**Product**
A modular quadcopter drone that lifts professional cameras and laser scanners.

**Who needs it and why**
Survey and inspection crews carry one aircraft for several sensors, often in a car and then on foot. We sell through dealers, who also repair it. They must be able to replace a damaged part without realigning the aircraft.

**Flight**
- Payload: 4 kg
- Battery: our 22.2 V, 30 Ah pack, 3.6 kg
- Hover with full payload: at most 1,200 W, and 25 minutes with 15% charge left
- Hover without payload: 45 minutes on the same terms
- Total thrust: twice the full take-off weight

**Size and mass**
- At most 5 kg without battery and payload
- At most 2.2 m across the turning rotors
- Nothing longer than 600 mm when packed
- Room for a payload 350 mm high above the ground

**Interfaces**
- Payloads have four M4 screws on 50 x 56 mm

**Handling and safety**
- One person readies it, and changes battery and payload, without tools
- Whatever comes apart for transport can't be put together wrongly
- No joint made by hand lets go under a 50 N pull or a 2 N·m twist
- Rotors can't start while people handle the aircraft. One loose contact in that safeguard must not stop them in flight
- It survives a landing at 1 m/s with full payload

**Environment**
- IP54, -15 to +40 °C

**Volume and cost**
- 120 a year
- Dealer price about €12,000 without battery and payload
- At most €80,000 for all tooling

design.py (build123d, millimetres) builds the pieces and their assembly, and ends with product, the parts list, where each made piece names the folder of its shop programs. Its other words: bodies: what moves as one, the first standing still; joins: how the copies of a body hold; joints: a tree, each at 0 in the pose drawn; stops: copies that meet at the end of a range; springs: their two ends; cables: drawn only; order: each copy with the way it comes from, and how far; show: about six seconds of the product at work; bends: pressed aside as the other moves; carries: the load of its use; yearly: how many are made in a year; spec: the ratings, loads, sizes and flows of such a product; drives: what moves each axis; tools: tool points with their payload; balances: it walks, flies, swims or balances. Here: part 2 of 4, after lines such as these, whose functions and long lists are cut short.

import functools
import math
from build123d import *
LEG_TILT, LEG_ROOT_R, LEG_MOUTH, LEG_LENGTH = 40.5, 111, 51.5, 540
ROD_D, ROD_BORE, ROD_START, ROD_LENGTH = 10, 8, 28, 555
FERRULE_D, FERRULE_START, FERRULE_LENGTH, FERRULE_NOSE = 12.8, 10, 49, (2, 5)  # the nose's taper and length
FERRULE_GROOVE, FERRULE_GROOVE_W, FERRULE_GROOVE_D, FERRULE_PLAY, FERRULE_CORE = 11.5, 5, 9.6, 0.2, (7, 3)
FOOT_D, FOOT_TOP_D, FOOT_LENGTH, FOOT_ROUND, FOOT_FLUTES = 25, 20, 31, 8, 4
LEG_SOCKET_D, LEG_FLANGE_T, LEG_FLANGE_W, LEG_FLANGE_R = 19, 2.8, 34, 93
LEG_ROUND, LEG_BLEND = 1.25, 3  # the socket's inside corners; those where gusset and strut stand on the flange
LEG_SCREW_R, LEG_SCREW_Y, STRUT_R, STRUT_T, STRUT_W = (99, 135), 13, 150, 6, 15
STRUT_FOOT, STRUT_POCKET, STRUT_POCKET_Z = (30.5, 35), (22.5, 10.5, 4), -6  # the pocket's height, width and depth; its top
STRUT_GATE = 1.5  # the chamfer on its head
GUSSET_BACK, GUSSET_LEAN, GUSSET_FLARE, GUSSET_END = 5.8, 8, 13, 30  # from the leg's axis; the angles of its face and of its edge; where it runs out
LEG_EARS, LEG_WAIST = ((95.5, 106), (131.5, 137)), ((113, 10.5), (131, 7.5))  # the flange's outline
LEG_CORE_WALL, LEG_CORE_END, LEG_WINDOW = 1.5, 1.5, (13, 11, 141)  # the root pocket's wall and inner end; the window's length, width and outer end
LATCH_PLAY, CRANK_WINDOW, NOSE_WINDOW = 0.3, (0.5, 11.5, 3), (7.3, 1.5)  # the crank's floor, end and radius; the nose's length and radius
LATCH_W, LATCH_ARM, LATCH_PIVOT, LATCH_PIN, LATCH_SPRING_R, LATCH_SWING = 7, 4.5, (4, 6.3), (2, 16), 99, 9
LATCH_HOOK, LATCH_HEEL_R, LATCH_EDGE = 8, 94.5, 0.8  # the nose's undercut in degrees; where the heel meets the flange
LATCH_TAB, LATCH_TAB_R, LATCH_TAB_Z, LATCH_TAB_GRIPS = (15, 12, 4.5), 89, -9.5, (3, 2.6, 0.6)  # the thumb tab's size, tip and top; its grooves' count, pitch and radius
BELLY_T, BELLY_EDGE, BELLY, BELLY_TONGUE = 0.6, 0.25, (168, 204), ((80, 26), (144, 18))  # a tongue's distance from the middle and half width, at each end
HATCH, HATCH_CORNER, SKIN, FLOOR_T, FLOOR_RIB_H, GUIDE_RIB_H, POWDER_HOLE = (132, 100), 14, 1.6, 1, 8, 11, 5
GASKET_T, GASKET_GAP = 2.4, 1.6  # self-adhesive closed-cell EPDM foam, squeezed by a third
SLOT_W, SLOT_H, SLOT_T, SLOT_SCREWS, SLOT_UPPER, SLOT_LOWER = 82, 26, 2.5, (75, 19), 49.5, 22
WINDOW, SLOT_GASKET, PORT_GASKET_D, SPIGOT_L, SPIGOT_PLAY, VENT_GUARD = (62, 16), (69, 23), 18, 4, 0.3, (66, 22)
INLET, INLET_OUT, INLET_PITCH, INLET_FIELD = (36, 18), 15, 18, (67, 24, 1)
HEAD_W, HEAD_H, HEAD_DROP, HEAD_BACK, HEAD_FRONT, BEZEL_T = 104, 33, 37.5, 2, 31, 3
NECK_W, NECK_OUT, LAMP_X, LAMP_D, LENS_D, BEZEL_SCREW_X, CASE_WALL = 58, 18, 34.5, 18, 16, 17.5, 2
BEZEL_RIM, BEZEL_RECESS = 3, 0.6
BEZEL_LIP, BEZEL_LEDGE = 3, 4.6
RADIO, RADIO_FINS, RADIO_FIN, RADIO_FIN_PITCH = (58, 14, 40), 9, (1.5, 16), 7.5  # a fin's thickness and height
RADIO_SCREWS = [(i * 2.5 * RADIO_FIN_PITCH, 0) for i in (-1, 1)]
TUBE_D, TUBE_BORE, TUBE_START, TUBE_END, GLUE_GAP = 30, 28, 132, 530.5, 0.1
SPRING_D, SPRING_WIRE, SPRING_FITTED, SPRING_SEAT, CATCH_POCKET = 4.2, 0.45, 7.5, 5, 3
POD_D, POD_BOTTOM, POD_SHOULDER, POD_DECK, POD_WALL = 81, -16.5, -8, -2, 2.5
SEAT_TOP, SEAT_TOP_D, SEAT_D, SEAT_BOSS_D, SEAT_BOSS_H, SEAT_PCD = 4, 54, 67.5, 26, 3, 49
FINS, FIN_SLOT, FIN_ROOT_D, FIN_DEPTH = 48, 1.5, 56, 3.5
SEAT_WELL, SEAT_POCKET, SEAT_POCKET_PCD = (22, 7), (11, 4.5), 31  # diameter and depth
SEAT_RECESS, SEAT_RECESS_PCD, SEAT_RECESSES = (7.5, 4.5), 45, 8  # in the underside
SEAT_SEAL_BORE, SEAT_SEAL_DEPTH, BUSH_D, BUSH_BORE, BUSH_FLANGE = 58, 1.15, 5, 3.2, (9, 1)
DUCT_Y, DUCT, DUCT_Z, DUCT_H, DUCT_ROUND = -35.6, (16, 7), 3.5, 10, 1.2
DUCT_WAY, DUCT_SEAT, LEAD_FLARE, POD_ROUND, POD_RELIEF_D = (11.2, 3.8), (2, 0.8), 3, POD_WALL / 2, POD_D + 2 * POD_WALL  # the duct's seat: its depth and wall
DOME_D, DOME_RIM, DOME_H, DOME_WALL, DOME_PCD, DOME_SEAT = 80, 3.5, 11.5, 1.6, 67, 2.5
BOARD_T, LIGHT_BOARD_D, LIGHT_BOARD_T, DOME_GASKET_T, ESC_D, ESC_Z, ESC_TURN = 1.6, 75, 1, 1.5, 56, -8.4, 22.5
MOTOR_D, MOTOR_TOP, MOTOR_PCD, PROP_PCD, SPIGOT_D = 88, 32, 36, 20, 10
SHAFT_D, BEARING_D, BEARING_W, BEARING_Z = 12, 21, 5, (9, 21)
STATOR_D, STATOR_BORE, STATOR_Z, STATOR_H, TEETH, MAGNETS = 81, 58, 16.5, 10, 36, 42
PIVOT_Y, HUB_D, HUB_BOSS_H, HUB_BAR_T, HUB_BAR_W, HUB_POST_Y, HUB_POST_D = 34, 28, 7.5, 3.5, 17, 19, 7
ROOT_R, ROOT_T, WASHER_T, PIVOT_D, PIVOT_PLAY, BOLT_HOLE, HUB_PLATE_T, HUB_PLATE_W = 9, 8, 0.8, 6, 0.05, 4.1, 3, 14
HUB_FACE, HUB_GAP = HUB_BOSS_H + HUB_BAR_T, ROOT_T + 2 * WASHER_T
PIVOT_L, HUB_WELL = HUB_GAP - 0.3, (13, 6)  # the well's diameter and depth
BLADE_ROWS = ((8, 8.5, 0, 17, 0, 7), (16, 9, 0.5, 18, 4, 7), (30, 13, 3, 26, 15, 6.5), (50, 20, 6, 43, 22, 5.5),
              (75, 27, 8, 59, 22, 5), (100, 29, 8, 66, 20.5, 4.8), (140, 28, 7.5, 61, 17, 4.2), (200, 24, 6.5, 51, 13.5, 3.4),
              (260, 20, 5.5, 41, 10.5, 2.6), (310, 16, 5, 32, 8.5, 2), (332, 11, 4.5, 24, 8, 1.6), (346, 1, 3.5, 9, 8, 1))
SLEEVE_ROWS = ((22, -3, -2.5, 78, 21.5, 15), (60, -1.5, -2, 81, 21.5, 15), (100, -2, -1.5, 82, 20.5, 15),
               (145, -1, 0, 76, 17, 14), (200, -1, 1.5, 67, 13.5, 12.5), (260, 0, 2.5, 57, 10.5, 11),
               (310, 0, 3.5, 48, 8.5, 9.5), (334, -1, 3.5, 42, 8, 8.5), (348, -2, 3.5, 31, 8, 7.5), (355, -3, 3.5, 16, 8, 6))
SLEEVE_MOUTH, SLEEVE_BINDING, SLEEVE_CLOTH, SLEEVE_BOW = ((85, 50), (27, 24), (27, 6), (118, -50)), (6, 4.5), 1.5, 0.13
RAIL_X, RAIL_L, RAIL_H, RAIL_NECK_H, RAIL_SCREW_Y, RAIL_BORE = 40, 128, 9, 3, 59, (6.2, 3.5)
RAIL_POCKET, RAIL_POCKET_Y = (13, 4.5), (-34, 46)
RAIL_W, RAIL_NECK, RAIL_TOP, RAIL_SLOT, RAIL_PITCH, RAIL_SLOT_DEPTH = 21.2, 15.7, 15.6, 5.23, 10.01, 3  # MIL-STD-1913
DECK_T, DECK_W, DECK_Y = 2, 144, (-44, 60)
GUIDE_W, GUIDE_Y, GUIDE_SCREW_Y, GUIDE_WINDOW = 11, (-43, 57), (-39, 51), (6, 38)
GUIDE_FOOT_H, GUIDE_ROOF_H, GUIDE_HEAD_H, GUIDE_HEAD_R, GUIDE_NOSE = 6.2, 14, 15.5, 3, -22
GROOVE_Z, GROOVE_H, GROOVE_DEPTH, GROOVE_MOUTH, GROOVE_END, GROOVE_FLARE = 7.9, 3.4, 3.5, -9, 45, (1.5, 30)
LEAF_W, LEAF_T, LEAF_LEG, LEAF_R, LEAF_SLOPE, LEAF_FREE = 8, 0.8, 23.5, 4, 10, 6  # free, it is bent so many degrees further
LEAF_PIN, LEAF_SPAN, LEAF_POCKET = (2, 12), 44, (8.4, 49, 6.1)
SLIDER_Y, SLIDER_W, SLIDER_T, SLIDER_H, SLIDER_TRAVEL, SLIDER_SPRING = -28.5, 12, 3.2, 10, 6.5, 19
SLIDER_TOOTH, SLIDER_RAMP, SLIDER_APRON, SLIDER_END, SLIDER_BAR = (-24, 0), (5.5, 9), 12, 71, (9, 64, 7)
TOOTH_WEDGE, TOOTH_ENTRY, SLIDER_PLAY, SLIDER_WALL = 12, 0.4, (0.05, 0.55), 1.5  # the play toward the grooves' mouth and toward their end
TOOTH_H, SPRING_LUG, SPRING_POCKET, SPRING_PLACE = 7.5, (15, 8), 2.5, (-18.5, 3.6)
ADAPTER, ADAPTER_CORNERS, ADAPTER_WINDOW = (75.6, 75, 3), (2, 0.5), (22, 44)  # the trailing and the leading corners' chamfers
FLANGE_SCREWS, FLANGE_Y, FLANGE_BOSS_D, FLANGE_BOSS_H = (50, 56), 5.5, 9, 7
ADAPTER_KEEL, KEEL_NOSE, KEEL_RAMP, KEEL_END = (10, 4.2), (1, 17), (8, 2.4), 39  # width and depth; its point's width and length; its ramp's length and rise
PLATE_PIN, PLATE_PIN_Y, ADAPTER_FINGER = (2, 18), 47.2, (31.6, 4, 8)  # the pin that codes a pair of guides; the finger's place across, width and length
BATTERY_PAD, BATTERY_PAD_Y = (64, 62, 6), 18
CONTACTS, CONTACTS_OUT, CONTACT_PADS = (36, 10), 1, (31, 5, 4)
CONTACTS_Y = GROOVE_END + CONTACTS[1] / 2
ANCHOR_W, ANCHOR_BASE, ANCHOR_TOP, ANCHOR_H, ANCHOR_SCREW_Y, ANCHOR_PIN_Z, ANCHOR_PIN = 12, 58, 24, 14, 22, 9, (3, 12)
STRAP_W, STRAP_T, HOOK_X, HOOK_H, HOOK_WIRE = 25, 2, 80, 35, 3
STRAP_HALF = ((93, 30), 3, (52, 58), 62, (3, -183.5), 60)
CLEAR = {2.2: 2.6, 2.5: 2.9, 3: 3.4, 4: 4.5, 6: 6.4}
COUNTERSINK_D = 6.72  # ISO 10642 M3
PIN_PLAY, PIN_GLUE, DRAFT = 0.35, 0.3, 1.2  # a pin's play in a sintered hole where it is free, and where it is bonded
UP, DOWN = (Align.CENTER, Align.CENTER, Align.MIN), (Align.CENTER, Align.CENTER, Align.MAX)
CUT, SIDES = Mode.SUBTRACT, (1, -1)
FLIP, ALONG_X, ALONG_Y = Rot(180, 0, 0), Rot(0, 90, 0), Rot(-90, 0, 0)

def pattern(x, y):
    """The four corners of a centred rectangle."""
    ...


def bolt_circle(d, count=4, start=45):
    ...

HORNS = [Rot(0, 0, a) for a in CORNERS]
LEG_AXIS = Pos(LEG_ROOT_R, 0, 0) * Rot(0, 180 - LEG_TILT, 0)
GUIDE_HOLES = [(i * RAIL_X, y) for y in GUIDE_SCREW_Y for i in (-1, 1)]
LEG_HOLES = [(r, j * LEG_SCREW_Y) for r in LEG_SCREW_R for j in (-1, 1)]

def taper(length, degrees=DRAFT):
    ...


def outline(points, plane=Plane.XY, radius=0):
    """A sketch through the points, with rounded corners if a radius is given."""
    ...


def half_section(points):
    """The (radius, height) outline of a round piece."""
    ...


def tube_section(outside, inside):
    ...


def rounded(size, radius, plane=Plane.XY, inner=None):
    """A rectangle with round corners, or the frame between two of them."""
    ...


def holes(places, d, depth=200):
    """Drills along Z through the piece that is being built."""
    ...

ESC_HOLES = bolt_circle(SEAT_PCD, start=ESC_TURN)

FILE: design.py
SEAT_RECESS_PLACES = bolt_circle(SEAT_RECESS_PCD, SEAT_RECESSES, 180 / SEAT_RECESSES)


def seat_outline():
    boss = SEAT_BOSS_D / 2
    return [(boss - 0.4, -SEAT_BOSS_H), (boss, 0.4 - SEAT_BOSS_H), (boss, 0), (SEAT_D / 2, 0), (SEAT_D / 2, 0.6), (SEAT_TOP_D / 2, SEAT_TOP - POD_DECK)]


def make_motor_seat():
    """Carries the motor and sheds the heat of stator and speed controller."""
    height = SEAT_TOP - POD_DECK
    with BuildPart() as seat:
        revolve(tube_section(seat_outline(), [(0, -SEAT_BOSS_H), (0, height)]))
        with BuildSketch(Plane.XY.offset(height)):
            with PolarLocations(FIN_ROOT_D / 2 + 5, FINS, 180 / FINS):
                SlotCenterToCenter(10, FIN_SLOT)
        extrude(amount=-FIN_DEPTH, mode=CUT)
        holes([(0, 0, height)], SEAT_WELL[0], 2 * SEAT_WELL[1])
        holes([(x, y, height) for x, y in bolt_circle(SEAT_POCKET_PCD)], SEAT_POCKET[0], 2 * SEAT_POCKET[1])
        holes(SEAT_RECESS_PLACES, SEAT_RECESS[0], 2 * SEAT_RECESS[1])
        holes(bolt_circle(MOTOR_PCD, start=0), CLEAR[4])
        holes(bolt_circle(SEAT_PCD), 3)
    return seat.part


def bush_outline():
    (flange, thick), sleeve = BUSH_FLANGE, BUSH_D / 2
    return [(flange / 2, -thick), (flange / 2, 0), (sleeve, 0), (sleeve, POD_WALL - 0.3), (sleeve - 0.3, POD_WALL)]


def make_seat_bush():
    """As long as the deck is thick: the seat's screw is tightened on metal, and the flange holds the deck."""
    with BuildPart() as bush:
        revolve(tube_section(bush_outline(), [(BUSH_BORE / 2, -BUSH_FLANGE[1]), (BUSH_BORE / 2, POD_WALL)]))
    return bush.part


def duct_section(z, size=DUCT):
    with BuildSketch(Plane((0, DUCT_Y, z))) as sketch:
        SlotOverall(*size)
    return sketch.sketch


# The three motor leads are potted with silicone in the duct and in the pod's shoulder, which is not drawn
def make_lead_duct():
    """A short oval sleeve round the leads, bonded into the lead outlet of the motor's base."""
    with BuildPart() as duct:
        extrude(duct_section(DUCT_Z), DUCT_H)
        fillet(duct.edges().group_by(Axis.Z)[0], DUCT_ROUND)
        extrude(duct_section(DUCT_Z, DUCT_WAY), DUCT_H, mode=CUT)
    return duct.part


def dome_section(inset):
    """The dome's outside, or its hollow; it opens upward."""
    r, draft = DOME_D / 2 - inset, 0.2
    with BuildSketch(Plane.XZ) as sketch:
        with BuildLine():
            Polyline((0, inset - DOME_H), (0, 0), (r, 0), (r - draft, -DOME_RIM + inset / 2))
            Spline((r - draft, -DOME_RIM + inset / 2), (r - 6, -7 + inset), (r / 2, inset + 1.2 - DOME_H), (0, inset - DOME_H),
                   tangents=((-0.15, -1), (-1, 0)))
        make_face()
    return sketch.sketch


def dome_hollow():
    with BuildPart(mode=Mode.PRIVATE) as hollow:
        revolve(dome_section(DOME_WALL))
        with Locations(*bolt_circle(DOME_PCD)):
            Cone(5.9, 5.6, DOME_H, align=DOWN, mode=CUT)
    return hollow.part


def make_dome():
    """Opal, so that the light board shines through."""
    with BuildPart() as dome:
        revolve(dome_section(0))
        add(dome_hollow(), mode=CUT)
        with Locations(*((x, y, -DOME_SEAT) for x, y in bolt_circle(DOME_PCD))):
            Cone(4.3, 4, DOME_H, align=DOWN, mode=CUT)
        holes(bolt_circle(DOME_PCD), CLEAR[2.5])
    return dome.part


def make_dome_gasket():
    return ring(POD_D - 0.4, POD_D - 2 * POD_WALL, DOME_GASKET_T)


def make_light_board():
    with BuildPart() as board:
        Cylinder(LIGHT_BOARD_D / 2, LIGHT_BOARD_T, align=UP)
        holes(bolt_circle(DOME_PCD), 2.7)
    return board.part


def make_speed_controller():
    """Six switches face the seat; capacitors, processor and terminals hang below. Notches clear the seat's screws."""
    with BuildPart() as esc:
        Cylinder(ESC_D / 2, BOARD_T, align=UP)
        with Locations((0, 0, BOARD_T)), GridLocations(6.2, 7.5, 3, 2):
            Box(5, 6, 1, align=UP)
        with Locations((12, 0, 0)), GridLocations(0, 7.5, 1, 3):
            Box(12, 6.3, 5, align=DOWN)
        with Locations((-6, 0, 0), (-2, 14, 0)):
            Box(7, 7, 1.2, align=DOWN)
        with Locations((-22, 0, 0)):
            Box(6, 13, 4, align=DOWN)
        with Locations((0, -22, 0)):
            Box(12, 6, 3.5, align=DOWN)
        holes(bolt_circle(SEAT_PCD), BUSH_FLANGE[0])
        holes(ESC_HOLES, CLEAR[2.5])
    return esc.part


def make_thermal_pad():
    with BuildPart() as pad:
        extrude(rounded((19, 15), 1.5), 1)
    return pad.part


# ---------------------------------------------------------------- motor, a bought unit

def make_motor_base():
    low, high = BEARING_Z
    top, seat, ring_r = high + BEARING_W, BEARING_D / 2, STATOR_BORE / 2
    with BuildPart() as base:
        revolve(half_section([(seat, low), (23, low), (MOTOR_D / 2 - 1, 12.6), (MOTOR_D / 2 - 1, 13.8), (ring_r, 12.4), (ring_r, top),
                              (ring_r - 1.5, top), (ring_r - 1.5, 12), (seat + 2.5, 12), (seat + 2.5, top), (seat, top), (seat, high),
                              (seat - 1, high), (seat - 1, low + BEARING_W), (seat, low + BEARING_W)]))
        with Locations(*((x, y, SEAT_TOP) for x, y in bolt_circle(MOTOR_PCD, start=0))):
            Cylinder(4.5, 10, align=UP)
            Cylinder(2, 8.5, align=UP, mode=CUT)
        extrude(duct_section(DUCT_Z + DUCT_H - DUCT_SEAT[0], [v + 2 * DUCT_SEAT[1] for v in DUCT]), sum(DUCT_SEAT))
        extrude(duct_section(DUCT_Z, [v + 1.5 * GLUE_GAP for v in DUCT]), DUCT_H, mode=CUT)
        extrude(duct_section(DUCT_Z, DUCT_WAY), top, mode=CUT)
        with PolarLocations(35.5, 15, -60, 300 * 15 / 14):
            Box(9, 5, 30, mode=CUT)
    return base.part


def stator_sketch():
    with BuildSketch(Plane.XY.offset(STATOR_Z)) as sketch:
        Circle(STATOR_BORE / 2 + 2)
        with PolarLocations(STATOR_D / 2 - 5.5, TEETH):
            Rectangle(10, 2.6)
        with PolarLocations(STATOR_D / 2 - 0.6, TEETH):
            Rectangle(1, 5.4)
        Circle(STATOR_BORE / 2, mode=CUT)
    return sketch.sketch


def make_motor_stator():
    with BuildPart() as stator:
        extrude(stator_sketch(), STATOR_H)
    return stator.part


def make_motor_windings():
    with BuildPart() as windings:
        with Locations((0, 0, STATOR_Z + STATOR_H / 2)), PolarLocations(STATOR_D / 2 - 5.2, TEETH):
            Box(7.6, 5, STATOR_H + 4)
        with Locations((0, 0, STATOR_Z - 2)):
            add(ring(STATOR_BORE + 7, STATOR_BORE + 3, 1.5))
        extrude(stator_sketch(), STATOR_H, mode=CUT)
    return windings.part


def make_motor_bell():
    outer, shaft, boss = MOTOR_D / 2, SHAFT_D / 2, BEARING_Z[1] + BEARING_W
    with BuildPart() as bell:
        revolve(half_section([(shaft, boss), (shaft + 1.3, boss), (shaft + 1.3, boss + 0.5), (14, boss + 0.5), (16, MOTOR_TOP - 1.8),
                              (outer - 0.8, MOTOR_TOP - 2.5), (outer - 0.8, 14.4), (outer, 14.4), (outer, MOTOR_TOP - 1.6),
                              (outer - 1, MOTOR_TOP - 0.6), (16, MOTOR_TOP), (shaft, MOTOR_TOP)]))
        holes(bolt_circle(PROP_PCD), 3)
    return bell.part


def make_motor_magnets():
    with BuildPart() as magnets:
        with Locations((0, 0, STATOR_Z)):
            add(ring(MOTOR_D - 1.6, MOTOR_D - 3.2, STATOR_H))
            with PolarLocations(STATOR_D / 2 + 1.3, MAGNETS):
                Box(1.8, 4.8, STATOR_H, align=UP)
    return magnets.part


def make_motor_shaft():
    shaft, clip = SHAFT_D / 2, BEARING_Z[0]
    with BuildPart() as part:
        revolve(half_section([(3.5, 6), (shaft, 6), (shaft, clip - 1.1), (5.75, clip - 1.1), (5.75, clip), (shaft, clip), (shaft, MOTOR_TOP),
                              (SPIGOT_D / 2 - 0.02, MOTOR_TOP), (SPIGOT_D / 2 - 0.02, MOTOR_TOP + 3), (SPIGOT_D / 2 - 0.5, MOTOR_TOP + 3.5),
                              (3.5, MOTOR_TOP + 3.5)]))
    return part.part


def make_motor_circlip():
    with BuildPart() as clip:
        add(ring(15, 11.5, 1))
        with Locations((7, 0, 0)):
            Box(6, 2, 4, mode=CUT)
    return clip.part


# ---------------------------------------------------------------- folding propeller

def hub_bar(plane=Plane.XY):
    with BuildSketch(plane) as sketch:
        SlotCenterToCenter(2 * PIVOT_Y, HUB_BAR_W, rotation=90)
        Circle(HUB_D / 2)
        fillet([v for v in sketch.vertices() if HUB_BAR_W / 4 < abs(v.Y) < HUB_D / 2], 6)
    return sketch.sketch


def make_hub_bracket():
    with BuildPart() as bracket:
        Cylinder(HUB_D / 2, HUB_BOSS_H, align=UP)
        extrude(hub_bar(Plane.XY.offset(HUB_BOSS_H)), HUB_BAR_T)
        with Locations((0, HUB_POST_Y, HUB_FACE), (0, -HUB_POST_Y, HUB_FACE)):
            Cylinder(HUB_POST_D / 2, HUB_GAP, align=UP)
        with Locations((0, 0, HUB_FACE)):
            CounterBoreHole(SPIGOT_D / 2, HUB_WELL[0] / 2, HUB_WELL[1])
        holes(bolt_circle(PROP_PCD), CLEAR[3])
        holes([(0, HUB_POST_Y), (0, -HUB_POST_Y)], 3)
        holes([(0, PIVOT_Y), (0, -PIVOT_Y)], BOLT_HOLE)
    return bracket.part


def make_hub_plate():
    with BuildPart() as plate:
        with BuildSketch():
            SlotCenterToCenter(2 * PIVOT_Y, HUB_PLATE_W, rotation=90)
            with GridLocations(PROP_PCD / math.sqrt(2), 0, 2, 1):  # lets the hub screws pass
                SlotCenterToCenter(PROP_PCD / math.sqrt(2), 6.6, rotation=90, mode=CUT)
        extrude(amount=HUB_PLATE_T)
        holes([(0, PIVOT_Y), (0, -PIVOT_Y)], BOLT_HOLE)
        with Locations((0, HUB_POST_Y, HUB_PLATE_T), (0, -HUB_POST_Y, HUB_PLATE_T)):
            CounterSinkHole(CLEAR[3] / 2, COUNTERSINK_D / 2, counter_sink_angle=90)
    return plate.part


def make_pivot_sleeve():
    """Shorter than root and washers, so that the lock nut sets the blade's friction."""
    return ring(PIVOT_D - PIVOT_PLAY, BOLT_HOLE, PIVOT_L)


def make_wear_washer():
    return ring(2 * ROOT_R - 2, PIVOT_D + 0.2, WASHER_T)


def span_plane(x, y, z, pitch):
    """Across a blade, with its x along the chord toward the leading edge."""
    return Plane((x, y, z), (0, math.cos(math.radians(pitch)), math.sin(math.radians(pitch))), (1, 0, 0))


def airfoil(x, y, z, chord, pitch, thick):
    camber = 0.035 * chord * min(x / 50, 1)

    def point(u, side):
        return -u * chord, 4 * camber * u * (1 - u) + side * (1.3 * thick * math.sqrt(u) * (1 - u) + 0.2 * u)

    along = (0.04, 0.15, 0.35, 0.6, 0.8, 1)
    with BuildSketch(span_plane(x, y, z, pitch)) as sketch:
        with BuildLine():
            Spline(*(point(u, 1) for u in reversed(along)), (0, 0), *(point(u, -1) for u in along))
            Line(point(1, -1), point(1, 1))
        make_face()
    return sketch.sketch


@functools.cache
def make_blade():
    """Turns anticlockwise; its origin is the middle of the root."""
    with BuildPart() as blade:
        loft([airfoil(*row) for row in BLADE_ROWS])
        with BuildSketch():
            with Locations((2.5, 0)):
                SlotCenterToCenter(5, 2 * ROOT_R)
        extrude(amount=ROOT_T / 2, both=True)
        holes([(0, 0)], PIVOT_D)
    return blade.part


def bowed(width, *points):
    """A sleeve's section follows the camber of its blade."""
    return [(u, v - SLEEVE_BOW * u * u / width) for u, v in points]


def pouch_section(x, y, z, width, pitch, thick):
    """Two padded faces between two bound edges."""
    (binding, edge), half = SLEEVE_BINDING, width / 2
    with BuildSketch(span_plane(x, y, z, pitch)) as sketch:
        with BuildLine():
            for s in (1, -1):
                seam, tip, flank = s * (half - binding), s * (half - edge / 2), s * (0.38 * thick + 0.12 * edge)
                Line(*bowed(width, (tip, s * edge / 2), (seam, s * edge / 2)))
                Spline(*bowed(width, (seam, s * edge / 2), (0.7 * seam, flank), (0, s * thick / 2), (-0.7 * seam, flank), (-seam, s * edge / 2)))
                Line(*bowed(width, (-seam, s * edge / 2), (-tip, s * edge / 2)))
                ThreePointArc(*bowed(width, (-tip, s * edge / 2), (-s * half, 0), (-tip, -s * edge / 2)))
        make_face()
    return sketch.sketch


def pouch_room(x, y, z, width, pitch, thick):
    half, high = width / 2 - SLEEVE_BINDING[0] + 1, thick / 2 - SLEEVE_CLOTH
    with BuildSketch(span_plane(x, y, z, pitch)) as sketch:
        with BuildLine():
            for s in (1, -1):
                Spline(*bowed(width, (s * half, s), (0.7 * s * half, 0.8 * s * high), (0, s * high), (-0.7 * s * half, 0.8 * s * high), (-s * half, s)))
                Line(*bowed(width, (-s * half, s), (-s * half, -s)))
        make_face()
    return sketch.sketch


@functools.cache
def make_sleeve():
    """The padded transport sleeve that comes with a blade."""
    with BuildPart() as sleeve:
        loft([pouch_section(*row) for row in SLEEVE_ROWS])
        loft([pouch_room(row[0] - 2 * (k == 0), *row[1:]) for k, row in enumerate(SLEEVE_ROWS[:-1])], mode=CUT)
        extrude(outline([*SLEEVE_MOUTH, (0, SLEEVE_MOUTH[-1][1]), (0, SLEEVE_MOUTH[0][1])]), 50, both=True, mode=CUT)
    return sleeve.part


def make_blade_cw():
    return mirror(make_blade(), Plane.XZ)


def make_sleeve_cw():
    return mirror(make_sleeve(), Plane.XZ)


# ---------------------------------------------------------------- legs

LATCH_AXIS = Pos(LATCH_PIVOT[0], 0, LATCH_PIVOT[1]) * ALONG_Y
LATCH_SPRING = Pos(LATCH_SPRING_R, 0, -LEG_FLANGE_T / 2) * FLIP
LATCH_NOSE = FERRULE_START + FERRULE_GROOVE + 0.6
ON_LEG = LEG_AXIS.inverse()
LEG_BORE, LEG_BORE_END = FERRULE_D + FERRULE_PLAY, FERRULE_START + FERRULE_NOSE[1] - 1
LEG_FLANGE_MIDDLE = LEG_FLANGE_T + taper(LEG_SCREW_Y, DRAFT / 2)
STRUT_HEAD = [(STRUT_R - taper(STRUT_GATE, LEG_TILT), 0), (STRUT_R, -STRUT_GATE)]

def socket_half():
    """Tube, flange and strut on one side of the mould's parting, with the gusset that leads the tube's pull past the latch's windows to the inner screw."""
    tube, half, spare = LEG_SOCKET_D / 2, LEG_FLANGE_W / 2, 2 * LEG_ROUND
    wide, back, tangent = half + spare, STRUT_R - STRUT_T, Vector(tube, 0).rotate(Axis.Z, -GUSSET_LEAN)
    edge = [(LEG_FLANGE_R, 0), *((r, half) for r in LEG_EARS[0]), *LEG_WAIST, *((r, half) for r in LEG_EARS[1]), (STRUT_R, STRUT_W / 2)]
    with BuildPart(mode=Mode.PRIVATE) as frame:
        for profile, width in (([(back, 0), *STRUT_HEAD, (STRUT_R, -STRUT_FOOT[0]), (back, -STRUT_FOOT[1])], STRUT_W / 2),
                               ([(LEG_FLANGE_R, 0), *STRUT_HEAD, (STRUT_R, -LEG_FLANGE_MIDDLE), (LEG_FLANGE_R, -LEG_FLANGE_MIDDLE)], wide)):
            extrude(outline(profile, Plane.XZ), width, dir=(0, -1, 0))
        draft(frame.faces().filter_by(lambda face: abs(face.normal_at().Y) < 0.5 and face.normal_at().Z < 0.9), Plane.XZ, DRAFT / 2)
    with BuildPart(mode=Mode.PRIVATE) as socket:
        with BuildSketch(Plane(LEG_AXIS * Pos(0, 0, LEG_MOUTH))) as section:
            Circle(tube)
            Polygon((GUSSET_BACK, 0), (GUSSET_BACK + taper(wide, DRAFT / 2), -wide), (tangent.X - taper(wide + tangent.Y, GUSSET_LEAN), -wide), tangent, align=None)
            fillet(section.vertices().filter_by_position(Axis.Y, -tube, -tube / 2), 2 * LEG_ROUND)
        extrude(amount=-LEG_MOUTH - tube)
        split(bisect_by=Plane.XY, keep=Keep.BOTTOM)
        split(bisect_by=Plane.XZ)
        add(frame.part)

        under = socket.faces().filter_by(lambda face: face.normal_at().Z < -0.99).edges()
        inside = under.filter_by(lambda e: 0.1 < -e.center().Y < wide - 0.1 and LEG_FLANGE_R + 1 < e.center().X < STRUT_R - 1)
        crotch = socket.edges().filter_by(GeomType.ELLIPSE).filter_by(lambda e: e.center().Z < -tube and abs(e.center().X - back) < 0.1)
        round_tube = inside.filter_by(lambda e: -tube - 1 < Plane(LEG_AXIS).to_local_coords(e.center()).X < GUSSET_BACK + 1)
        fillet(round_tube + crotch, LEG_ROUND)
        fillet(inside - round_tube, LEG_BLEND)

        # The gusset's edge, and the flange's outline with an ear for each screw
        flare = [(tube, LEG_MOUTH), (tube, GUSSET_END), (tube + taper(GUSSET_END + half, GUSSET_FLARE), -half), (2 * wide, -half), (2 * wide, LEG_MOUTH)]
        revolve(outline(flare, Plane(LEG_AXIS * Rot(90, 0, 0))), Axis(LEG_AXIS), -90, mode=CUT)
        add(frame.part)
        with BuildSketch() as offcut:
            Polygon(*((r, -y) for r, y in edge), (STRUT_R, -wide), (LEG_FLANGE_R, -wide), align=None)
            fillet(offcut.vertices().filter_by_position(Axis.X, LEG_FLANGE_R + 1, STRUT_R - 1), 2)
        extrude(amount=-LEG_FLANGE_MIDDLE - LEG_BLEND, mode=CUT)
    return socket.part


def strut_pocket():  # its lower end is a ramp, so that it draws along the leg
    height, width, depth = STRUT_POCKET
    draw, floor = taper(depth, 3 * DRAFT), height - taper(depth, 90 - LEG_TILT + 3 * DRAFT)
    with BuildPart(mode=Mode.PRIVATE) as pocket:
        loft([rounded((w, h), LEG_ROUND, Plane.YZ.offset(r).shift_origin((r, 0, STRUT_POCKET_Z - h / 2)))
              for w, h, r in ((width - draw, floor, STRUT_R - depth), (width, height, STRUT_R))])
    return pocket.part


def latch_windows():
    """The windows of the latch's crank and nose, and its spring's seat, all drawn square to the leg.

    The crank's window ends beside the ferrule's tapered nose, so the ferrule bears on the closed ring between the windows."""
    (floor, end, radius), (length, nose_radius), reach = CRANK_WINDOW, NOSE_WINDOW, LEG_SOCKET_D
    seat, run = SPRING_SEAT / 2, taper(LEG_FLANGE_T / 2, 90 - LEG_TILT + DRAFT) / 2
    with BuildPart(mode=Mode.PRIVATE) as windows:
        for bottom, start, stop, r in ((floor, -reach, end, radius), (LATCH_PIVOT[0] - 1, LATCH_NOSE - 0.8, LATCH_NOSE - 0.8 + length, nose_radius)):
            plane = Plane(LEG_AXIS * Pos(bottom, 0, (start + stop) / 2) * ALONG_X)
            extrude(rounded((stop - start, LATCH_W + 2 * LATCH_PLAY), r, plane), reach, taper=-DRAFT / 2)
        split(bisect_by=Plane.XY.offset(-LEG_FLANGE_T), keep=Keep.BOTTOM)
        loft([Pos(LATCH_SPRING_R - shift, 0, z) * Face(Wire.make_circle(seat + shift)) for shift, z in ((0, -LEG_FLANGE_T / 2), (run, -LEG_FLANGE_T))])
    return windows.part


def flange_cores():
    """The pocket in the tube's root and the window in the flange behind the strut, both drawn back along the leg."""
    (length, width, end), wall = LEG_WINDOW, LEG_CORE_WALL
    with BuildPart(mode=Mode.PRIVATE) as cores:
        with BuildSketch(Plane(LEG_AXIS * Pos(0, 0, FERRULE_START - wall))) as floor:
            Circle(LEG_SOCKET_D / 2 - wall)
            with Locations((CRANK_WINDOW[0] - wall, 0)):
                Rectangle(LEG_SOCKET_D, LATCH_W + 2 * (LATCH_PLAY + wall), align=(Align.MIN, Align.CENTER), mode=CUT)
            split(bisect_by=Plane.YZ.offset(LEG_CORE_END), keep=Keep.BOTTOM)
            fillet(floor.vertices(), LEG_ROUND / 2)
        extrude(amount=-FERRULE_START - wall, taper=-DRAFT / 2)
        spans = ((length, 0, -LEG_FLANGE_MIDDLE), (length + taper(LEG_FLANGE_MIDDLE, LEG_TILT + DRAFT), taper(2 * LEG_FLANGE_MIDDLE), 0))
        loft([rounded((span, width + draw), 2, Plane((end - span / 2, 0, z))) for span, draw, z in spans])
        split(bisect_by=Plane.XY, keep=Keep.BOTTOM)
    return cores.part


def bore_core():
    """The ferrule's bore as it is moulded, with draft and lead-in."""
    mouth, lead = FERRULE_D / 2, 0.8
    floor = mouth - taper(LEG_MOUTH - FERRULE_START, DRAFT / 2)
    with BuildPart(mode=Mode.PRIVATE) as core:
        revolve(half_section([(0, FERRULE_START), (floor, FERRULE_START), (mouth, LEG_MOUTH - lead), (mouth + lead, LEG_MOUTH), (0, LEG_MOUTH)]))
    return core.part


def socket_moulding():
    """The leg socket under its horn, without the bore and the screws' holes."""
    with BuildPart(mode=Mode.PRIVATE) as socket:
        add(socket_half())
        mirror(about=Plane.XZ)
        add([strut_pocket(), latch_windows(), flange_cores()], mode=CUT)
        holes([LEG_AXIS * LATCH_AXIS], LATCH_PIN[0], LEG_FLANGE_W)
    return socket.part


def make_leg_socket():
    """Its Z axis is the leg's. The bore is drilled parallel as far as the ferrule bears."""
    with BuildPart() as socket:
        add(ON_LEG * socket_moulding())
        add(bore_core(), mode=CUT)
        with Locations((0, 0, LEG_BORE_END)):
            Cylinder(LEG_BORE / 2, LEG_MOUTH, align=UP, mode=CUT)
            Cone(0, LEG_BORE / 2, 0.3 * LEG_BORE, align=DOWN, mode=CUT)
        holes([ON_LEG * Pos(*p) for p in LEG_HOLES], CLEAR[3], 3 * LEG_FLANGE_T)
    return socket.part


def latch_tab():
    """A round-nosed paddle, grooved on its underside for the thumb."""
    (length, width, thick), (grips, pitch, r) = LATCH_TAB, LATCH_TAB_GRIPS
    with BuildPart(mode=Mode.PRIVATE) as tab:
        extrude(rounded((length, width), width / 2 - 1, Plane((LATCH_TAB_R + length / 2, 0, LATCH_TAB_Z))), -thick)
        fillet(tab.edges().filter_by(Plane.XY), 2 * LATCH_EDGE)
        holes([Pos(LATCH_TAB_R + (k + 1.5) * pitch, 0, LATCH_TAB_Z - thick) * ALONG_Y for k in range(grips)], 2 * r)
    return tab.part


def make_leg_latch():
    """A bell crank that stands proud of the socket: pressing its tab up, until the heel meets the flange, lifts the ramped nose out of the ferrule's groove.

    The pivot lies nearer to the leg's axis than the hooked nose, so that a pull on the leg draws the latch shut."""
    pivot, swing, (x, z) = (LEG_AXIS * LATCH_AXIS).position, math.radians(LATCH_SWING), LATCH_PIVOT
    nose, flank, heel, under = FERRULE_GROOVE_D / 2, LEG_SOCKET_D / 2 + 0.6, LATCH_HEEL_R, LATCH_TAB_Z - LATCH_TAB[2] + 2 * LATCH_EDGE
    top, back = pivot.Z - (LEG_FLANGE_T + pivot.Z + (pivot.X - heel) * math.sin(swing)) / math.cos(swing), flank + LATCH_ARM
    arm = [(back, 2), (back, LATCH_NOSE + 5.5), (8, LATCH_NOSE + 5), (nose, LATCH_NOSE + 1.2), (nose, LATCH_NOSE), (flank, LATCH_NOSE + taper(flank - nose, LATCH_HOOK)),
           (flank, z + 3), (x - 1.2, z + 3), (x - 2.9, z + 1.2), (x - 2.9, z - 1.6)]
    arm = [(p.X, p.Z) for p in ((LEG_AXIS * Pos(u, 0, v)).position for u, v in arm)]
    with BuildPart() as latch:
        with BuildSketch(Plane.XZ) as side:
            Polygon((heel + 10, top - 0.2), (heel, top), (heel, under + 1), *arm, align=None)
            fillet(side.vertices().sort_by(Axis.Y)[0], 2 * LATCH_EDGE)
        extrude(amount=LATCH_W / 2, both=True)
        add(latch_tab())
        holes([LEG_AXIS * LATCH_AXIS], LATCH_PIN[0] + PIN_PLAY)
        with Locations(LATCH_SPRING):
            Cylinder(SPRING_SEAT / 2, SPRING_FITTED, align=UP, mode=CUT)
    return latch.part


def ferrule_outline():
    outer, bore, floor = FERRULE_D / 2, ROD_D / 2 + GLUE_GAP, ROD_START - FERRULE_START
    core, end = FERRULE_CORE[0] / 2, FERRULE_CORE[1]
    return ([(outer - FERRULE_NOSE[0], 0), (outer, FERRULE_NOSE[1]), (outer, FERRULE_LENGTH - 0.3), (outer - 0.3, FERRULE_LENGTH)],
            [(0, 0), (0, end), (core, end), (core, floor), (bore, floor), (bore, FERRULE_LENGTH)])


def make_ferrule():
    with BuildPart() as ferrule:
        revolve(tube_section(*ferrule_outline()))
        with Locations((0, 0, FERRULE_GROOVE)):
            add(ring(FERRULE_D + 1, FERRULE_GROOVE_D, FERRULE_GROOVE_W), mode=CUT)
    return ferrule.part


def make_leg_rod():
    return ring(ROD_D, ROD_BORE, ROD_LENGTH)


FOOT_START = LEG_MOUTH + LEG_LENGTH - FOOT_LENGTH


def make_foot():
    outer, widest, bore = FOOT_D / 2, FOOT_LENGTH - FOOT_ROUND, ROD_D / 2 + 0.05
    with BuildPart() as foot:
        with BuildSketch(Plane.XZ):
            with BuildLine():
                Polyline((outer - FOOT_ROUND, FOOT_LENGTH), (0, FOOT_LENGTH), (0, 0), (FOOT_TOP_D / 2 - 0.8, 0), (FOOT_TOP_D / 2, 0.8), (outer, widest))
                RadiusArc((outer, widest), (outer - FOOT_ROUND, FOOT_LENGTH), -FOOT_ROUND)
            make_face()
        revolve()
        Cylinder(bore, ROD_START + ROD_LENGTH - FOOT_START, align=UP, mode=CUT)
        with Locations(*(Rot(0, 0, k * 360 / FOOT_FLUTES) * Pos(FOOT_TOP_D / 2 + 0.6, 0, -1) * Rot(0, 13, 0) for k in range(FOOT_FLUTES))):
            Cylinder(3.2, widest + 2, align=UP, mode=CUT)
    return foot.part


# ---------------------------------------------------------------- battery deck, payload receiver and handle

RAIL_SLOTS = [(k - 5) * RAIL_PITCH for k in range(11) if all(abs((k - 5) * RAIL_PITCH - y) > 6 for y in GUIDE_SCREW_Y)]
RAIL_FLANK = (RAIL_W - RAIL_TOP) / 2


def make_rail():
    side = [(RAIL_NECK / 2, 0), (RAIL_NECK / 2, RAIL_NECK_H), (RAIL_W / 2, RAIL_NECK_H + (RAIL_W - RAIL_NECK) / 2), (RAIL_W / 2, RAIL_H - RAIL_FLANK),
            (RAIL_TOP / 2, RAIL_H)]
    with BuildPart() as rail:
        extrude(outline(side + [(-x, z) for x, z in reversed(side)], Plane.XZ), RAIL_L / 2, both=True)
        with Locations(*((0, y, RAIL_H) for y in RAIL_SLOTS)):
            Box(2 * RAIL_W, RAIL_SLOT, RAIL_SLOT_DEPTH, align=DOWN, mode=CUT)
        with Locations((0, RAIL_SCREW_Y, RAIL_H), (0, -RAIL_SCREW_Y, RAIL_H)):
            CounterBoreHole(CLEAR[3] / 2, RAIL_BORE[0] / 2, RAIL_BORE[1])
        holes([(0, y) for y in GUIDE_SCREW_Y], 3)
        with BuildSketch():
            with Locations((0, sum(RAIL_POCKET_Y) / 2)):
                SlotOverall(RAIL_POCKET_Y[1] - RAIL_POCKET_Y[0], RAIL_POCKET[0], rotation=90)
        extrude(amount=RAIL_POCKET[1], mode=CUT)
    return rail.part


def make_deck():
    x, (front, rear) = DECK_W / 2, DECK_Y
    side = [(x - 6, front), (x, front + 6), (x, rear - 26), (RAIL_X + 8, rear - 4), (RAIL_X - 8, rear - 4), (RAIL_X - 12, rear)]
    with BuildPart() as deck:
        extrude(outline(side + [(-u, v) for u, v in reversed(side)], radius=3), -DECK_T)
        for side in SIDES:
            extrude(rounded((23, BATTERY_PAD[1] - 10), 4, Plane((side * 16, BATTERY_PAD_Y, 0))), -DECK_T, mode=CUT)
        holes(GUIDE_HOLES, CLEAR[3])
    return deck.part


def make_belly_plate():
    """Bonded under the whole floor; its four tongues run out under the horns and are clamped by the leg sockets."""
    with BuildPart() as plate:
        with BuildSketch() as plan:
            Rectangle(*BELLY)
            with Locations(*HORNS):
                Polygon(*((r, -y) for r, y in BELLY_TONGUE), *BELLY_TONGUE[::-1], align=None)
            fillet(plan.vertices(), 4)
            with Locations((0, CONTACTS_Y)):
                RectangleRounded(*(v + 0.4 for v in CONTACTS), 2.2, mode=CUT)
        extrude(amount=-BELLY_T)
        chamfer(plate.faces().sort_by(Axis.Z)[0].outer_wire().edges(), BELLY_EDGE)
        holes(GUIDE_HOLES + [horn * Pos(*p) for horn in HORNS for p in LEG_HOLES], CLEAR[3])
    return plate.part


GROOVE_TOP, TOOTH_BACK = GROOVE_Z + GROOVE_H, SLIDER_Y + SLIDER_W / 2 - taper(SLIDER_TRAVEL, TOOTH_WEDGE)
ADAPTER_Z, ADAPTER_Y, KEEL_START = GROOVE_TOP - ADAPTER[2], GROOVE_END - ADAPTER[1] / 2, TOOTH_BACK + SLIDER_PLAY[0]
FLANGE_FACE, FLANGE_HOLES = ADAPTER[2] + FLANGE_BOSS_H, [(x, FLANGE_Y + y) for x, y in pattern(*FLANGE_SCREWS)]
LEAF_Y, LEAF_CENTRE = sum(GUIDE_WINDOW) / 2, ADAPTER_Z - LEAF_T - LEAF_R
LEAF_PIN_Z = LEAF_CENTRE + (LEAF_R - LEAF_PIN[0] / 2) / math.cos(math.radians(LEAF_SLOPE)) - taper(LEAF_SPAN / 2, LEAF_SLOPE)
LEAF_PINS = [Pos(0, LEAF_Y + side * LEAF_SPAN / 2, LEAF_PIN_Z) * ALONG_X for side in SIDES]
SLIDER_SPRING_AT = Pos(GUIDE_W / 2 - SPRING_POCKET - RAIL_X, *SPRING_PLACE) * ALONG_X
PLATE_PIN_SEAT = Pos(0, PLATE_PIN_Y, ADAPTER_Z + ADAPTER[2] / 2) * ALONG_X


def guide_profile():
    """A guide's side: a low foot, a ramp to the ledge that bridges the slider, the roof and the head."""
    (front, rear), head = GUIDE_Y, GROOVE_END
    with BuildSketch(Plane.YZ) as sketch:
        Polygon((front, 0), (rear, 0), (rear, GUIDE_HEAD_H), (head + 2, GUIDE_HEAD_H), (head, GUIDE_ROOF_H), (GROOVE_MOUTH, GUIDE_ROOF_H),
                (GUIDE_NOSE, GROOVE_Z + 2), (GUIDE_NOSE, GROOVE_Z), (front + 11, GROOVE_Z), (front + 7, GUIDE_FOOT_H), (front, GUIDE_FOOT_H), align=None)
        for end, radius in zip(GUIDE_Y, (1, GUIDE_HEAD_R)):
            fillet([v for v in sketch.vertices() if v.Y > 0 and v.X == end], radius)
        with Locations((SLIDER_Y + (SLIDER_PLAY[1] - SLIDER_PLAY[0]) / 2, 0)):
            RectangleRounded(SLIDER_W + sum(SLIDER_PLAY), 2 * SLIDER_T + 0.6, 1.2, mode=CUT)
    return sketch.sketch


def guide_grooves():
    """The ways of the adapter's edge. The web's pointed nose leads it in sideways, the flared roof from above."""
    web, out, start, (flare, angle) = GUIDE_W / 2 - GROOVE_DEPTH, GUIDE_W, GUIDE_NOSE - 1, GROOVE_FLARE
    plan = [(0.6, start), (0.6, GUIDE_NOSE), (web, GUIDE_NOSE + 6), (web, GROOVE_END), (out, GROOVE_END), (out, start)]
    with BuildPart(mode=Mode.PRIVATE) as grooves:
        for side in SIDES:
            extrude(outline([(side * x, y) for x, y in plan], Plane.XY.offset(GROOVE_Z)), GUIDE_HEAD_H, dir=(0, 0, 1))
        extrude(outline([(start, 0), (GROOVE_END, 0), (GROOVE_END, GROOVE_TOP), (GROOVE_MOUTH + taper(flare, 90 - angle), GROOVE_TOP),
                         (GROOVE_MOUTH, GROOVE_TOP + flare), (GROOVE_MOUTH, GUIDE_HEAD_H), (start, GUIDE_HEAD_H)], Plane.YZ), out, both=True, mode=Mode.INTERSECT)
    return grooves.part


def make_guide():
    """Grooved on both faces, so that one piece serves left and right. One guide of each pair gets the pin that stops the wrong plate."""
    (start, end), (pocket_w, pocket_l, pocket_h) = GUIDE_WINDOW, LEAF_POCKET
    with BuildPart() as guide:
        extrude(guide_profile(), GUIDE_W / 2, both=True)
        add(guide_grooves(), mode=CUT)
        with Locations((0, (start + end) / 2, GROOVE_Z)):
            Box(GUIDE_W, end - start, GROOVE_H, align=UP, mode=CUT)
        holes([(0, y) for y in GUIDE_SCREW_Y], CLEAR[3])
        holes([PLATE_PIN_SEAT], PLATE_PIN[0])

        # The leaf spring's pocket, open to the grooves, the holes of its pins, and the seats of the slider's spring
        with Locations((0, LEAF_Y)):
            Box(pocket_w, pocket_l, pocket_h, align=UP, mode=CUT)
            Box(pocket_w, end - start, GROOVE_Z, align=UP, mode=CUT)
        holes(LEAF_PINS, LEAF_PIN[0])
        holes([Pos(side * GUIDE_W / 2, *SPRING_PLACE) * ALONG_X for side in SIDES], SPRING_SEAT, 2 * SPRING_POCKET)
    return guide.part


def make_guide_spring():
    """A bowed leaf on two pins, which presses the adapter's edge against the groove's roof with 44 N. It is drawn as the adapter holds it, about the middle of its bend."""
    def leg(radius, side):
        knee = Vector(0, radius).rotate(Axis.Z, -side * LEAF_SLOPE)
        return knee, knee + Vector(side * LEAF_LEG, 0).rotate(Axis.Z, -side * LEAF_SLOPE)

    with BuildPart() as leaf:
        with BuildSketch(Plane.YZ):
            with BuildLine():
                for radius in (LEAF_R, LEAF_R + LEAF_T):
                    ThreePointArc(leg(radius, -1)[0], (0, radius), leg(radius, 1)[0])
                for side in SIDES:
                    Polyline(*leg(LEAF_R, side), *leg(LEAF_R + LEAF_T, side)[::-1])
            make_face()
        extrude(amount=LEAF_W / 2, both=True)
    return leaf.part


def make_slider():
    """The adapter passes over the tooth; its keel cams the tooth aside and is shut in behind it, 5 deep. The button and the bar stop it against the guides.

    The tooth's back is a self-locking wedge: its tip enters with 1.5 to spare, and it takes that up as it closes."""
    inside, outside, (bar_w, bar_l, bar_h) = RAIL_X - GUIDE_W / 2 - 0.5, RAIL_X + GUIDE_W / 2, SLIDER_BAR
    button, front, rear, (heel, tip) = outside + SLIDER_TRAVEL, SLIDER_Y - SLIDER_W / 2, SLIDER_Y + SLIDER_W / 2, SLIDER_TOOTH
    bar = Plane((-outside - bar_w / 2, front - 2 + bar_l / 2, 0))
    with BuildPart() as slider:
        with BuildSketch(Plane.XZ.offset(-SLIDER_Y)) as knob:
            Polygon((button, 0), (SLIDER_END, 0), (SLIDER_END, SLIDER_H), (button + 8, SLIDER_H), (button, SLIDER_H - 4), align=None)
            fillet(knob.vertices().group_by(Axis.Y)[-1], 3)
        extrude(amount=SLIDER_W / 2, both=True)
        with BuildSketch(Plane.YZ.offset(-outside - 1)) as strip:
            with Locations((SLIDER_Y, SLIDER_T / 2)):
                Rectangle(SLIDER_W, SLIDER_T)
            chamfer(strip.vertices().group_by(Axis.Y)[-1], 1)
        extrude(amount=outside + 1 + button)
        extrude(rounded((2 * inside - SLIDER_TRAVEL, SLIDER_APRON), 2, Plane((SLIDER_TRAVEL / 2, SLIDER_Y - 3, 0))), SLIDER_T)
        wedge = [(tip, TOOTH_BACK - TOOTH_ENTRY), (tip - TOOTH_ENTRY, TOOTH_BACK + taper(TOOTH_ENTRY, TOOTH_WEDGE)), (tip - SLIDER_TRAVEL, rear)]
        extrude(outline([(heel, front), (tip - SLIDER_RAMP[0], front), (tip, front + SLIDER_RAMP[1]), *wedge, (heel, rear)]), TOOTH_H)
        extrude(rounded((bar_w, bar_l), 2, bar), bar_h)

        # The bar's hollow, and the lug that holds the spring
        extrude(rounded((bar_w - 2 * SLIDER_WALL, bar_l - 2 * SLIDER_WALL), 1, bar), bar_h - SLIDER_WALL, mode=CUT)
        with Locations((SLIDER_TRAVEL - inside, rear - 2, 0)):
            Box(SPRING_LUG[0], SPRING_LUG[1] + 2, TOOTH_H, align=(Align.MIN,) * 3)
        with Locations(SLIDER_SPRING_AT):
            Cylinder(SPRING_SEAT / 2, SLIDER_SPRING, align=UP, mode=CUT)
    return slider.part


def adapter_plan(plane=Plane.XY):
    """The plate with its two windows. Its leading edge stops on the guides' heads with 8 mm2 a side, and has the notch of the contact pads and the code finger."""
    with BuildSketch(plane) as sketch:
        with Locations((0, ADAPTER_Y)):
            Rectangle(*ADAPTER[:2])
        for end, size in zip((0, -1), ADAPTER_CORNERS):
            chamfer(sketch.vertices().group_by(Axis.Y)[end], size)
        with Locations((ADAPTER_FINGER[0], GROOVE_END)):
            RectangleRounded(ADAPTER_FINGER[1], 2 * ADAPTER_FINGER[2], 1)
        with Locations((0, GROOVE_END)):
            RectangleRounded(CONTACT_PADS[0] + 2 * GLUE_GAP, 2 * CONTACT_PADS[1], 2.6, mode=CUT)
        with Locations(*((side * (ADAPTER_KEEL[0] / 2 + 2 + ADAPTER_WINDOW[0] / 2), FLANGE_Y) for side in SIDES)):
            RectangleRounded(*ADAPTER_WINDOW, 6, mode=CUT)
    return sketch.sketch


def keel_plan(plane=Plane.XY):
    """Its tail has the slope of the tooth's wedge."""
    half, (point, nose) = ADAPTER_KEEL[0] / 2, KEEL_NOSE
    side = [(half, KEEL_START + taper(half, TOOTH_WEDGE)), (half, KEEL_END - nose), (point / 2, KEEL_END)]
    return outline([(0, KEEL_START), *side, *((-x, y) for x, y in reversed(side))], plane)


def make_payload_adapter():
    """The tool flange: a payload is screwed to its four M4 bosses, which stand clear of the guides and their screws, and slides in with it from the rear.

    The battery has the same plate and keel, but with the finger on the other side; the keel's ramp climbs the foam pad and squeezes it by a third."""
    depth, (run, rise) = ADAPTER_KEEL[1], KEEL_RAMP
    with BuildPart() as adapter:
        extrude(keel_plan(), -depth)
        extrude(outline([(KEEL_END - run, -depth), (KEEL_END, -depth), (KEEL_END, rise - depth)], Plane.YZ), ADAPTER_KEEL[0], both=True, mode=CUT)
        extrude(adapter_plan(), ADAPTER[2])
        with Locations(*FLANGE_HOLES):
            Cylinder(FLANGE_BOSS_D / 2, FLANGE_FACE, align=UP)
        holes(FLANGE_HOLES, 4)
    return adapter.part


def make_contact_pads():
    """Thirty flat pads on its face meet the spring pins; the payload's own lead plugs into its underside."""
    width, depth, height = CONTACT_PADS
    with BuildPart() as pads:
        extrude(rounded((width, 2 * depth), 2.5), height)
        split(bisect_by=Plane.XZ)
        with Locations((0, -depth / 2, height)):
            Box(width - 6, depth - 2, 2, align=DOWN, mode=CUT)
    return pads.part


def make_battery_pad():
    with BuildPart() as pad:
        extrude(rounded(BATTERY_PAD[:2], 5), BATTERY_PAD[2])
    return pad.part


def make_payload_contacts():
    """Thirty spring pins, drawn pressed in, stand out toward the adapter at the end of its travel. The flange lies on the hull's floor."""
    inside, middle = -BELLY_T - FLOOR_T, ADAPTER_Z + CONTACT_PADS[2] / 2
    with BuildPart() as block:
        extrude(rounded(CONTACTS, 2, Plane.XY.offset(inside)), middle + 3 - inside)
        extrude(rounded([v + 5 for v in CONTACTS], 3, Plane.XY.offset(inside)), -3)
        with Locations((0, -CONTACTS[1] / 2, 0)):
            Box(CONTACTS[0], 2 * CONTACTS_OUT, middle + 3, align=UP, mode=CUT)
        with Locations(Pos(0, CONTACTS_OUT - CONTACTS[1] / 2, middle) * Rot(90, 0, 0)), GridLocations(2, 2, 15, 2):
            Cylinder(0.45, CONTACTS_OUT, align=UP)
    return block.part


def make_anchor():
    with BuildPart() as anchor:
        extrude(outline([(-ANCHOR_BASE / 2, 0), (ANCHOR_BASE / 2, 0), (ANCHOR_BASE / 2, 2), (ANCHOR_TOP / 2, ANCHOR_H),
                         (-ANCHOR_TOP / 2, ANCHOR_H), (-ANCHOR_BASE / 2, 2)], Plane.YZ), ANCHOR_W / 2, both=True)
        with Locations((0, 0, 3)):
            Box(HOOK_WIRE + 1.5, 20, ANCHOR_H, align=UP, mode=CUT)
        with Locations((0, ANCHOR_SCREW_Y, 3), (0, -ANCHOR_SCREW_Y, 3)):
            Cylinder(3.4, ANCHOR_H, align=UP, mode=CUT)
        holes([(0, ANCHOR_SCREW_Y), (0, -ANCHOR_SCREW_Y)], CLEAR[3])
        holes([Pos(0, 0, ANCHOR_PIN_Z) * ALONG_X], ANCHOR_PIN[0] + PIN_GLUE)
    return anchor.part


def make_hook():
    """A swivel snap hook: its eye goes round the anchor's pin at the origin, and the strap round its top bar."""
    with BuildPart() as hook:
        with BuildSketch(Plane.YZ):
            with Locations((0, 7.5)):
                SlotOverall(24, 14, rotation=90)
                SlotOverall(24 - 2 * HOOK_WIRE, 14 - 2 * HOOK_WIRE, rotation=90, mode=CUT)
            with Locations((0, HOOK_H - 4.5)):
                RectangleRounded(STRAP_W + 2 + 2 * HOOK_WIRE, 9 + HOOK_WIRE, 4)
                RectangleRounded(STRAP_W + 2, 9 - HOOK_WIRE, 1, mode=CUT)
        extrude(amount=HOOK_WIRE / 2, both=True)
        chamfer(hook.edges().filter_by(Plane.YZ), 0.8)
        with Locations((0, 0, 18)):
            Cylinder(3.5, 8, align=UP)
    return hook.part


def strap_path():
    """Start, middle and end of each stretch of the strap's middle line, with the headings there, from the crown to one end."""
    place, heading, stretches = Vector(0, 0), 0, []
    for step in STRAP_HALF:
        radius, angle = step if isinstance(step, tuple) else (0, 0)
        marks = []
        for share in (0, 0.5, 1):
            turn = angle * share
            chord = 2 * radius * abs(math.sin(math.radians(turn / 2))) if radius else step * share
            marks.append((place + Vector(chord, 0).rotate(Axis.Z, heading - turn / 2), heading - turn))
        stretches.append(marks)
        place, heading = marks[-1]
    return stretches


def strap_bar():
    """The middle of the loop at the strap's end."""
    place, heading = strap_path()[-2][0]
    return place + Vector(0, STRAP_HALF[-2][0]).rotate(Axis.Z, heading)


def make_strap():
    with BuildPart() as strap:
        with BuildSketch(Plane.XZ):
            with BuildLine():
                for side in (-1, 1):
                    for step, marks in zip(STRAP_HALF, strap_path()):
                        points = [p + Vector(0, side * STRAP_T / 2).rotate(Axis.Z, h) for p, h in marks]
                        ThreePointArc(*points) if isinstance(step, tuple) else Line(points[0], points[2])
                for place, heading in (strap_path()[0][0], strap_path()[-1][-1]):
                    Line(*(place + Vector(0, side * STRAP_T / 2).rotate(Axis.Z, heading) for side in (-1, 1)))
            make_face()
            mirror(about=Plane.YZ)
        extrude(amount=STRAP_W / 2, both=True)
    return strap.part


# ---------------------------------------------------------------- modules on the side interfaces

def slot_plate(plane=Plane.XY):
    with BuildSketch(plane) as sketch:
        RectangleRounded(SLOT_W, SLOT_H, 2.5)
        with Locations(*pattern(*SLOT_SCREWS)):
            Circle(CLEAR[2.5] / 2, mode=CUT)
    return sketch.sketch


def make_inlet_plate():
    with BuildPart() as plate:
        extrude(slot_plate(), SLOT_T)
        extrude(rounded(INLET_FIELD[:2], 1.5, Plane.XY.offset(SLOT_T)), INLET_FIELD[2], taper=20)
        extrude(rounded([v + 4.4 for v in INLET], 6.5), INLET_OUT - 2)
        extrude(rounded([v + 0.4 for v in INLET], 4.7, Plane.XY.offset(SLOT_T)), INLET_OUT, mode=CUT)
        extrude(rounded((INLET[0] - 3.6, INLET[1] - 3.6), 3.2), SLOT_T, mode=CUT)
    return plate.part


def make_battery_inlet():
    with BuildPart() as inlet:
        extrude(rounded(INLET, 4.5, Plane.XY.offset(SLOT_T)), INLET_OUT - SLOT_T)
        extrude(rounded((INLET[0] - 4, INLET[1] - 4), 3, Plane.XY.offset(SLOT_T)), -10)
        extrude(rounded((INLET[0] - 4, INLET[1] - 4), 4, Plane.XY.offset(INLET_OUT)), -1.5, mode=CUT)
        with Locations((-INLET_PITCH / 2, 0, SLOT_T + 1), (INLET_PITCH / 2, 0, SLOT_T + 1)):
            Cylinder(5.5, INLET_OUT, align=UP, mode=CUT)
            Cylinder(4, INLET_OUT - 6, align=UP)
            Cylinder(1.5, INLET_OUT, align=UP, mode=CUT)
    return inlet.part


HEAD, BEZEL_SEAT = Pos(0, -HEAD_DROP, HEAD_FRONT), HEAD_FRONT - BEZEL_LIP - GASKET_GAP


def head_sketch(z, inset=0):
    with BuildSketch(Plane((0, -HEAD_DROP, z))) as sketch:
        SlotOverall(HEAD_W - 2 * inset, HEAD_H - 2 * inset)
    return sketch.sketch


def make_camera_case():
    crown = HEAD_H / 2 - HEAD_DROP
    with BuildPart() as case:
        extrude(head_sketch(HEAD_BACK), HEAD_FRONT - HEAD_BACK)
        fillet(case.edges().group_by(Axis.Z)[0], 1.5)
        extrude(slot_plate(), SLOT_T)
        extrude(outline([(-HEAD_BACK, crown - 2), (-HEAD_BACK, 11), (-8, 11), (-NECK_OUT, 4.5), (-NECK_OUT, crown - 2)],
                        Plane((0, 0, 0), (0, 0, -1), (1, 0, 0))), NECK_W / 2, both=True)
        loft([rounded((w, l), 2, Plane((0, y, HEAD_BACK + 1 + l / 2), (1, 0, 0), (0, 1, 0)))
              for w, l, y in ((NECK_W + 8, HEAD_FRONT - 4, crown - 0.5), (NECK_W - 6, NECK_OUT + 2, crown + 5))])

        # The head's room with the gasket's ledge, the cable way up the neck, and the bezel's screws
        extrude(head_sketch(HEAD_BACK + CASE_WALL, CASE_WALL), BEZEL_SEAT - HEAD_BACK - 2 * CASE_WALL, mode=CUT)
        extrude(head_sketch(HEAD_BACK + CASE_WALL, BEZEL_LEDGE), HEAD_FRONT, mode=CUT)
        extrude(head_sketch(BEZEL_SEAT, CASE_WALL), HEAD_FRONT, mode=CUT)
        extrude(outline([(-HEAD_BACK - CASE_WALL, crown - 4), (-HEAD_BACK - CASE_WALL, -7), (1, -7), (1, 7), (-9, 7), (CASE_WALL - NECK_OUT, 3),
                         (CASE_WALL - NECK_OUT, crown - 4)], Plane((0, 0, 0), (0, 0, -1), (1, 0, 0))), NECK_W / 2 - CASE_WALL, both=True, mode=CUT)
        holes([(i * BEZEL_SCREW_X, -HEAD_DROP) for i in (-1, 1)], CLEAR[2.2])
    return case.part


def make_camera_bezel():
    pillar = HEAD_FRONT - HEAD_BACK - CASE_WALL
    with BuildPart() as bezel:
        with BuildSketch():
            SlotOverall(HEAD_W, HEAD_H)
        extrude(amount=BEZEL_T)
        fillet(bezel.edges().group_by(Axis.Z)[-1], 1.5)
        with BuildSketch(Plane.XY.offset(BEZEL_T)):
            SlotOverall(HEAD_W - 2 * BEZEL_RIM, HEAD_H - 2 * BEZEL_RIM)
        extrude(amount=-BEZEL_RECESS, mode=CUT)
        with BuildSketch():
            SlotOverall(HEAD_W - 2 * CASE_WALL - 0.4, HEAD_H - 2 * CASE_WALL - 0.4)
            SlotOverall(HEAD_W - 2 * CASE_WALL - 3.4, HEAD_H - 2 * CASE_WALL - 3.4, mode=CUT)
        extrude(amount=-BEZEL_LIP)
        with Locations((-BEZEL_SCREW_X, 0, -pillar), (BEZEL_SCREW_X, 0, -pillar)):
            Cylinder(3, pillar, align=UP)
            Cylinder(0.85, 9, align=UP, mode=CUT)
        holes([(-LAMP_X, 0), (LAMP_X, 0)], LAMP_D + 0.3)
        holes([(0, 0)], LENS_D + 0.3)
    return bezel.part

def make_bezel_gasket():
    with BuildPart() as gasket:
        extrude(head_sketch(0, CASE_WALL + 0.2), GASKET_T)
        extrude(head_sketch(0, BEZEL_LEDGE), GASKET_T, mode=CUT)
    return gasket.part


def make_camera():
    with BuildPart() as camera:
        Box(21, 21, 14, align=DOWN)
        Cylinder(LENS_D / 2, BEZEL_T + 9, align=UP)
        chamfer(camera.edges().group_by(Axis.Z)[-1], 1)
        with Locations((0, 0, BEZEL_T + 9)):
            Cone(4, 5.5, 1.2, align=DOWN, mode=CUT)
    return camera.part


def make_lamp():
    with BuildPart() as lamp:
        Cylinder(LAMP_D / 2 + 2, 12, align=DOWN)
        Cylinder(LAMP_D / 2, BEZEL_T + 0.3, align=UP)
        chamfer(lamp.edges().group_by(Axis.Z)[-1], 0.4)
    return lamp.part


def make_radio_sink():
    """The radio is screwed to its back on thermal paste, and sheds its 4 W through the fins."""
    with BuildPart() as sink:
        extrude(slot_plate(), SLOT_T)
        with Locations((0, 0, SLOT_T)), GridLocations(RADIO_FIN_PITCH, 0, RADIO_FINS, 1):
            Box(RADIO_FIN[0], SLOT_H, RADIO_FIN[1], align=UP)
        holes(RADIO_SCREWS, CLEAR[2.5])
    return sink.part


def make_radio():
    with BuildPart() as radio:
        extrude(rounded(RADIO[:2], 2), -RADIO[2])
        with Locations((-20, 0, -RADIO[2]), (20, 0, -RADIO[2])):
            Cylinder(2.5, 4, align=DOWN)
        with Locations((0, 0, -RADIO[2])):
            Box(26, 4.5, 2, align=DOWN)
        holes(RADIO_SCREWS, 2.5, 14)
    return radio.part


def make_vent_plate():
    """The frame guards the vent, and keeps the plate flat on its gasket."""
    with BuildPart() as plate:
        extrude(slot_plate(), SLOT_T)
        extrude(rounded(VENT_GUARD, 4, inner=[v - 2 * SLOT_T for v in VENT_GUARD]), 3 * SLOT_T)
        holes([(0, 0)], CLEAR[6])
    return plate.part


def make_vent():
    with BuildPart() as vent:
        with BuildSketch():
            RegularPolygon(5, 6, major_radius=False)
        extrude(amount=2.5)
        Cylinder(4.8, 5, align=UP)
        Cylinder(3, 7, align=DOWN)
        holes([(0, 0, -7)], 3, 20)
    return vent.part
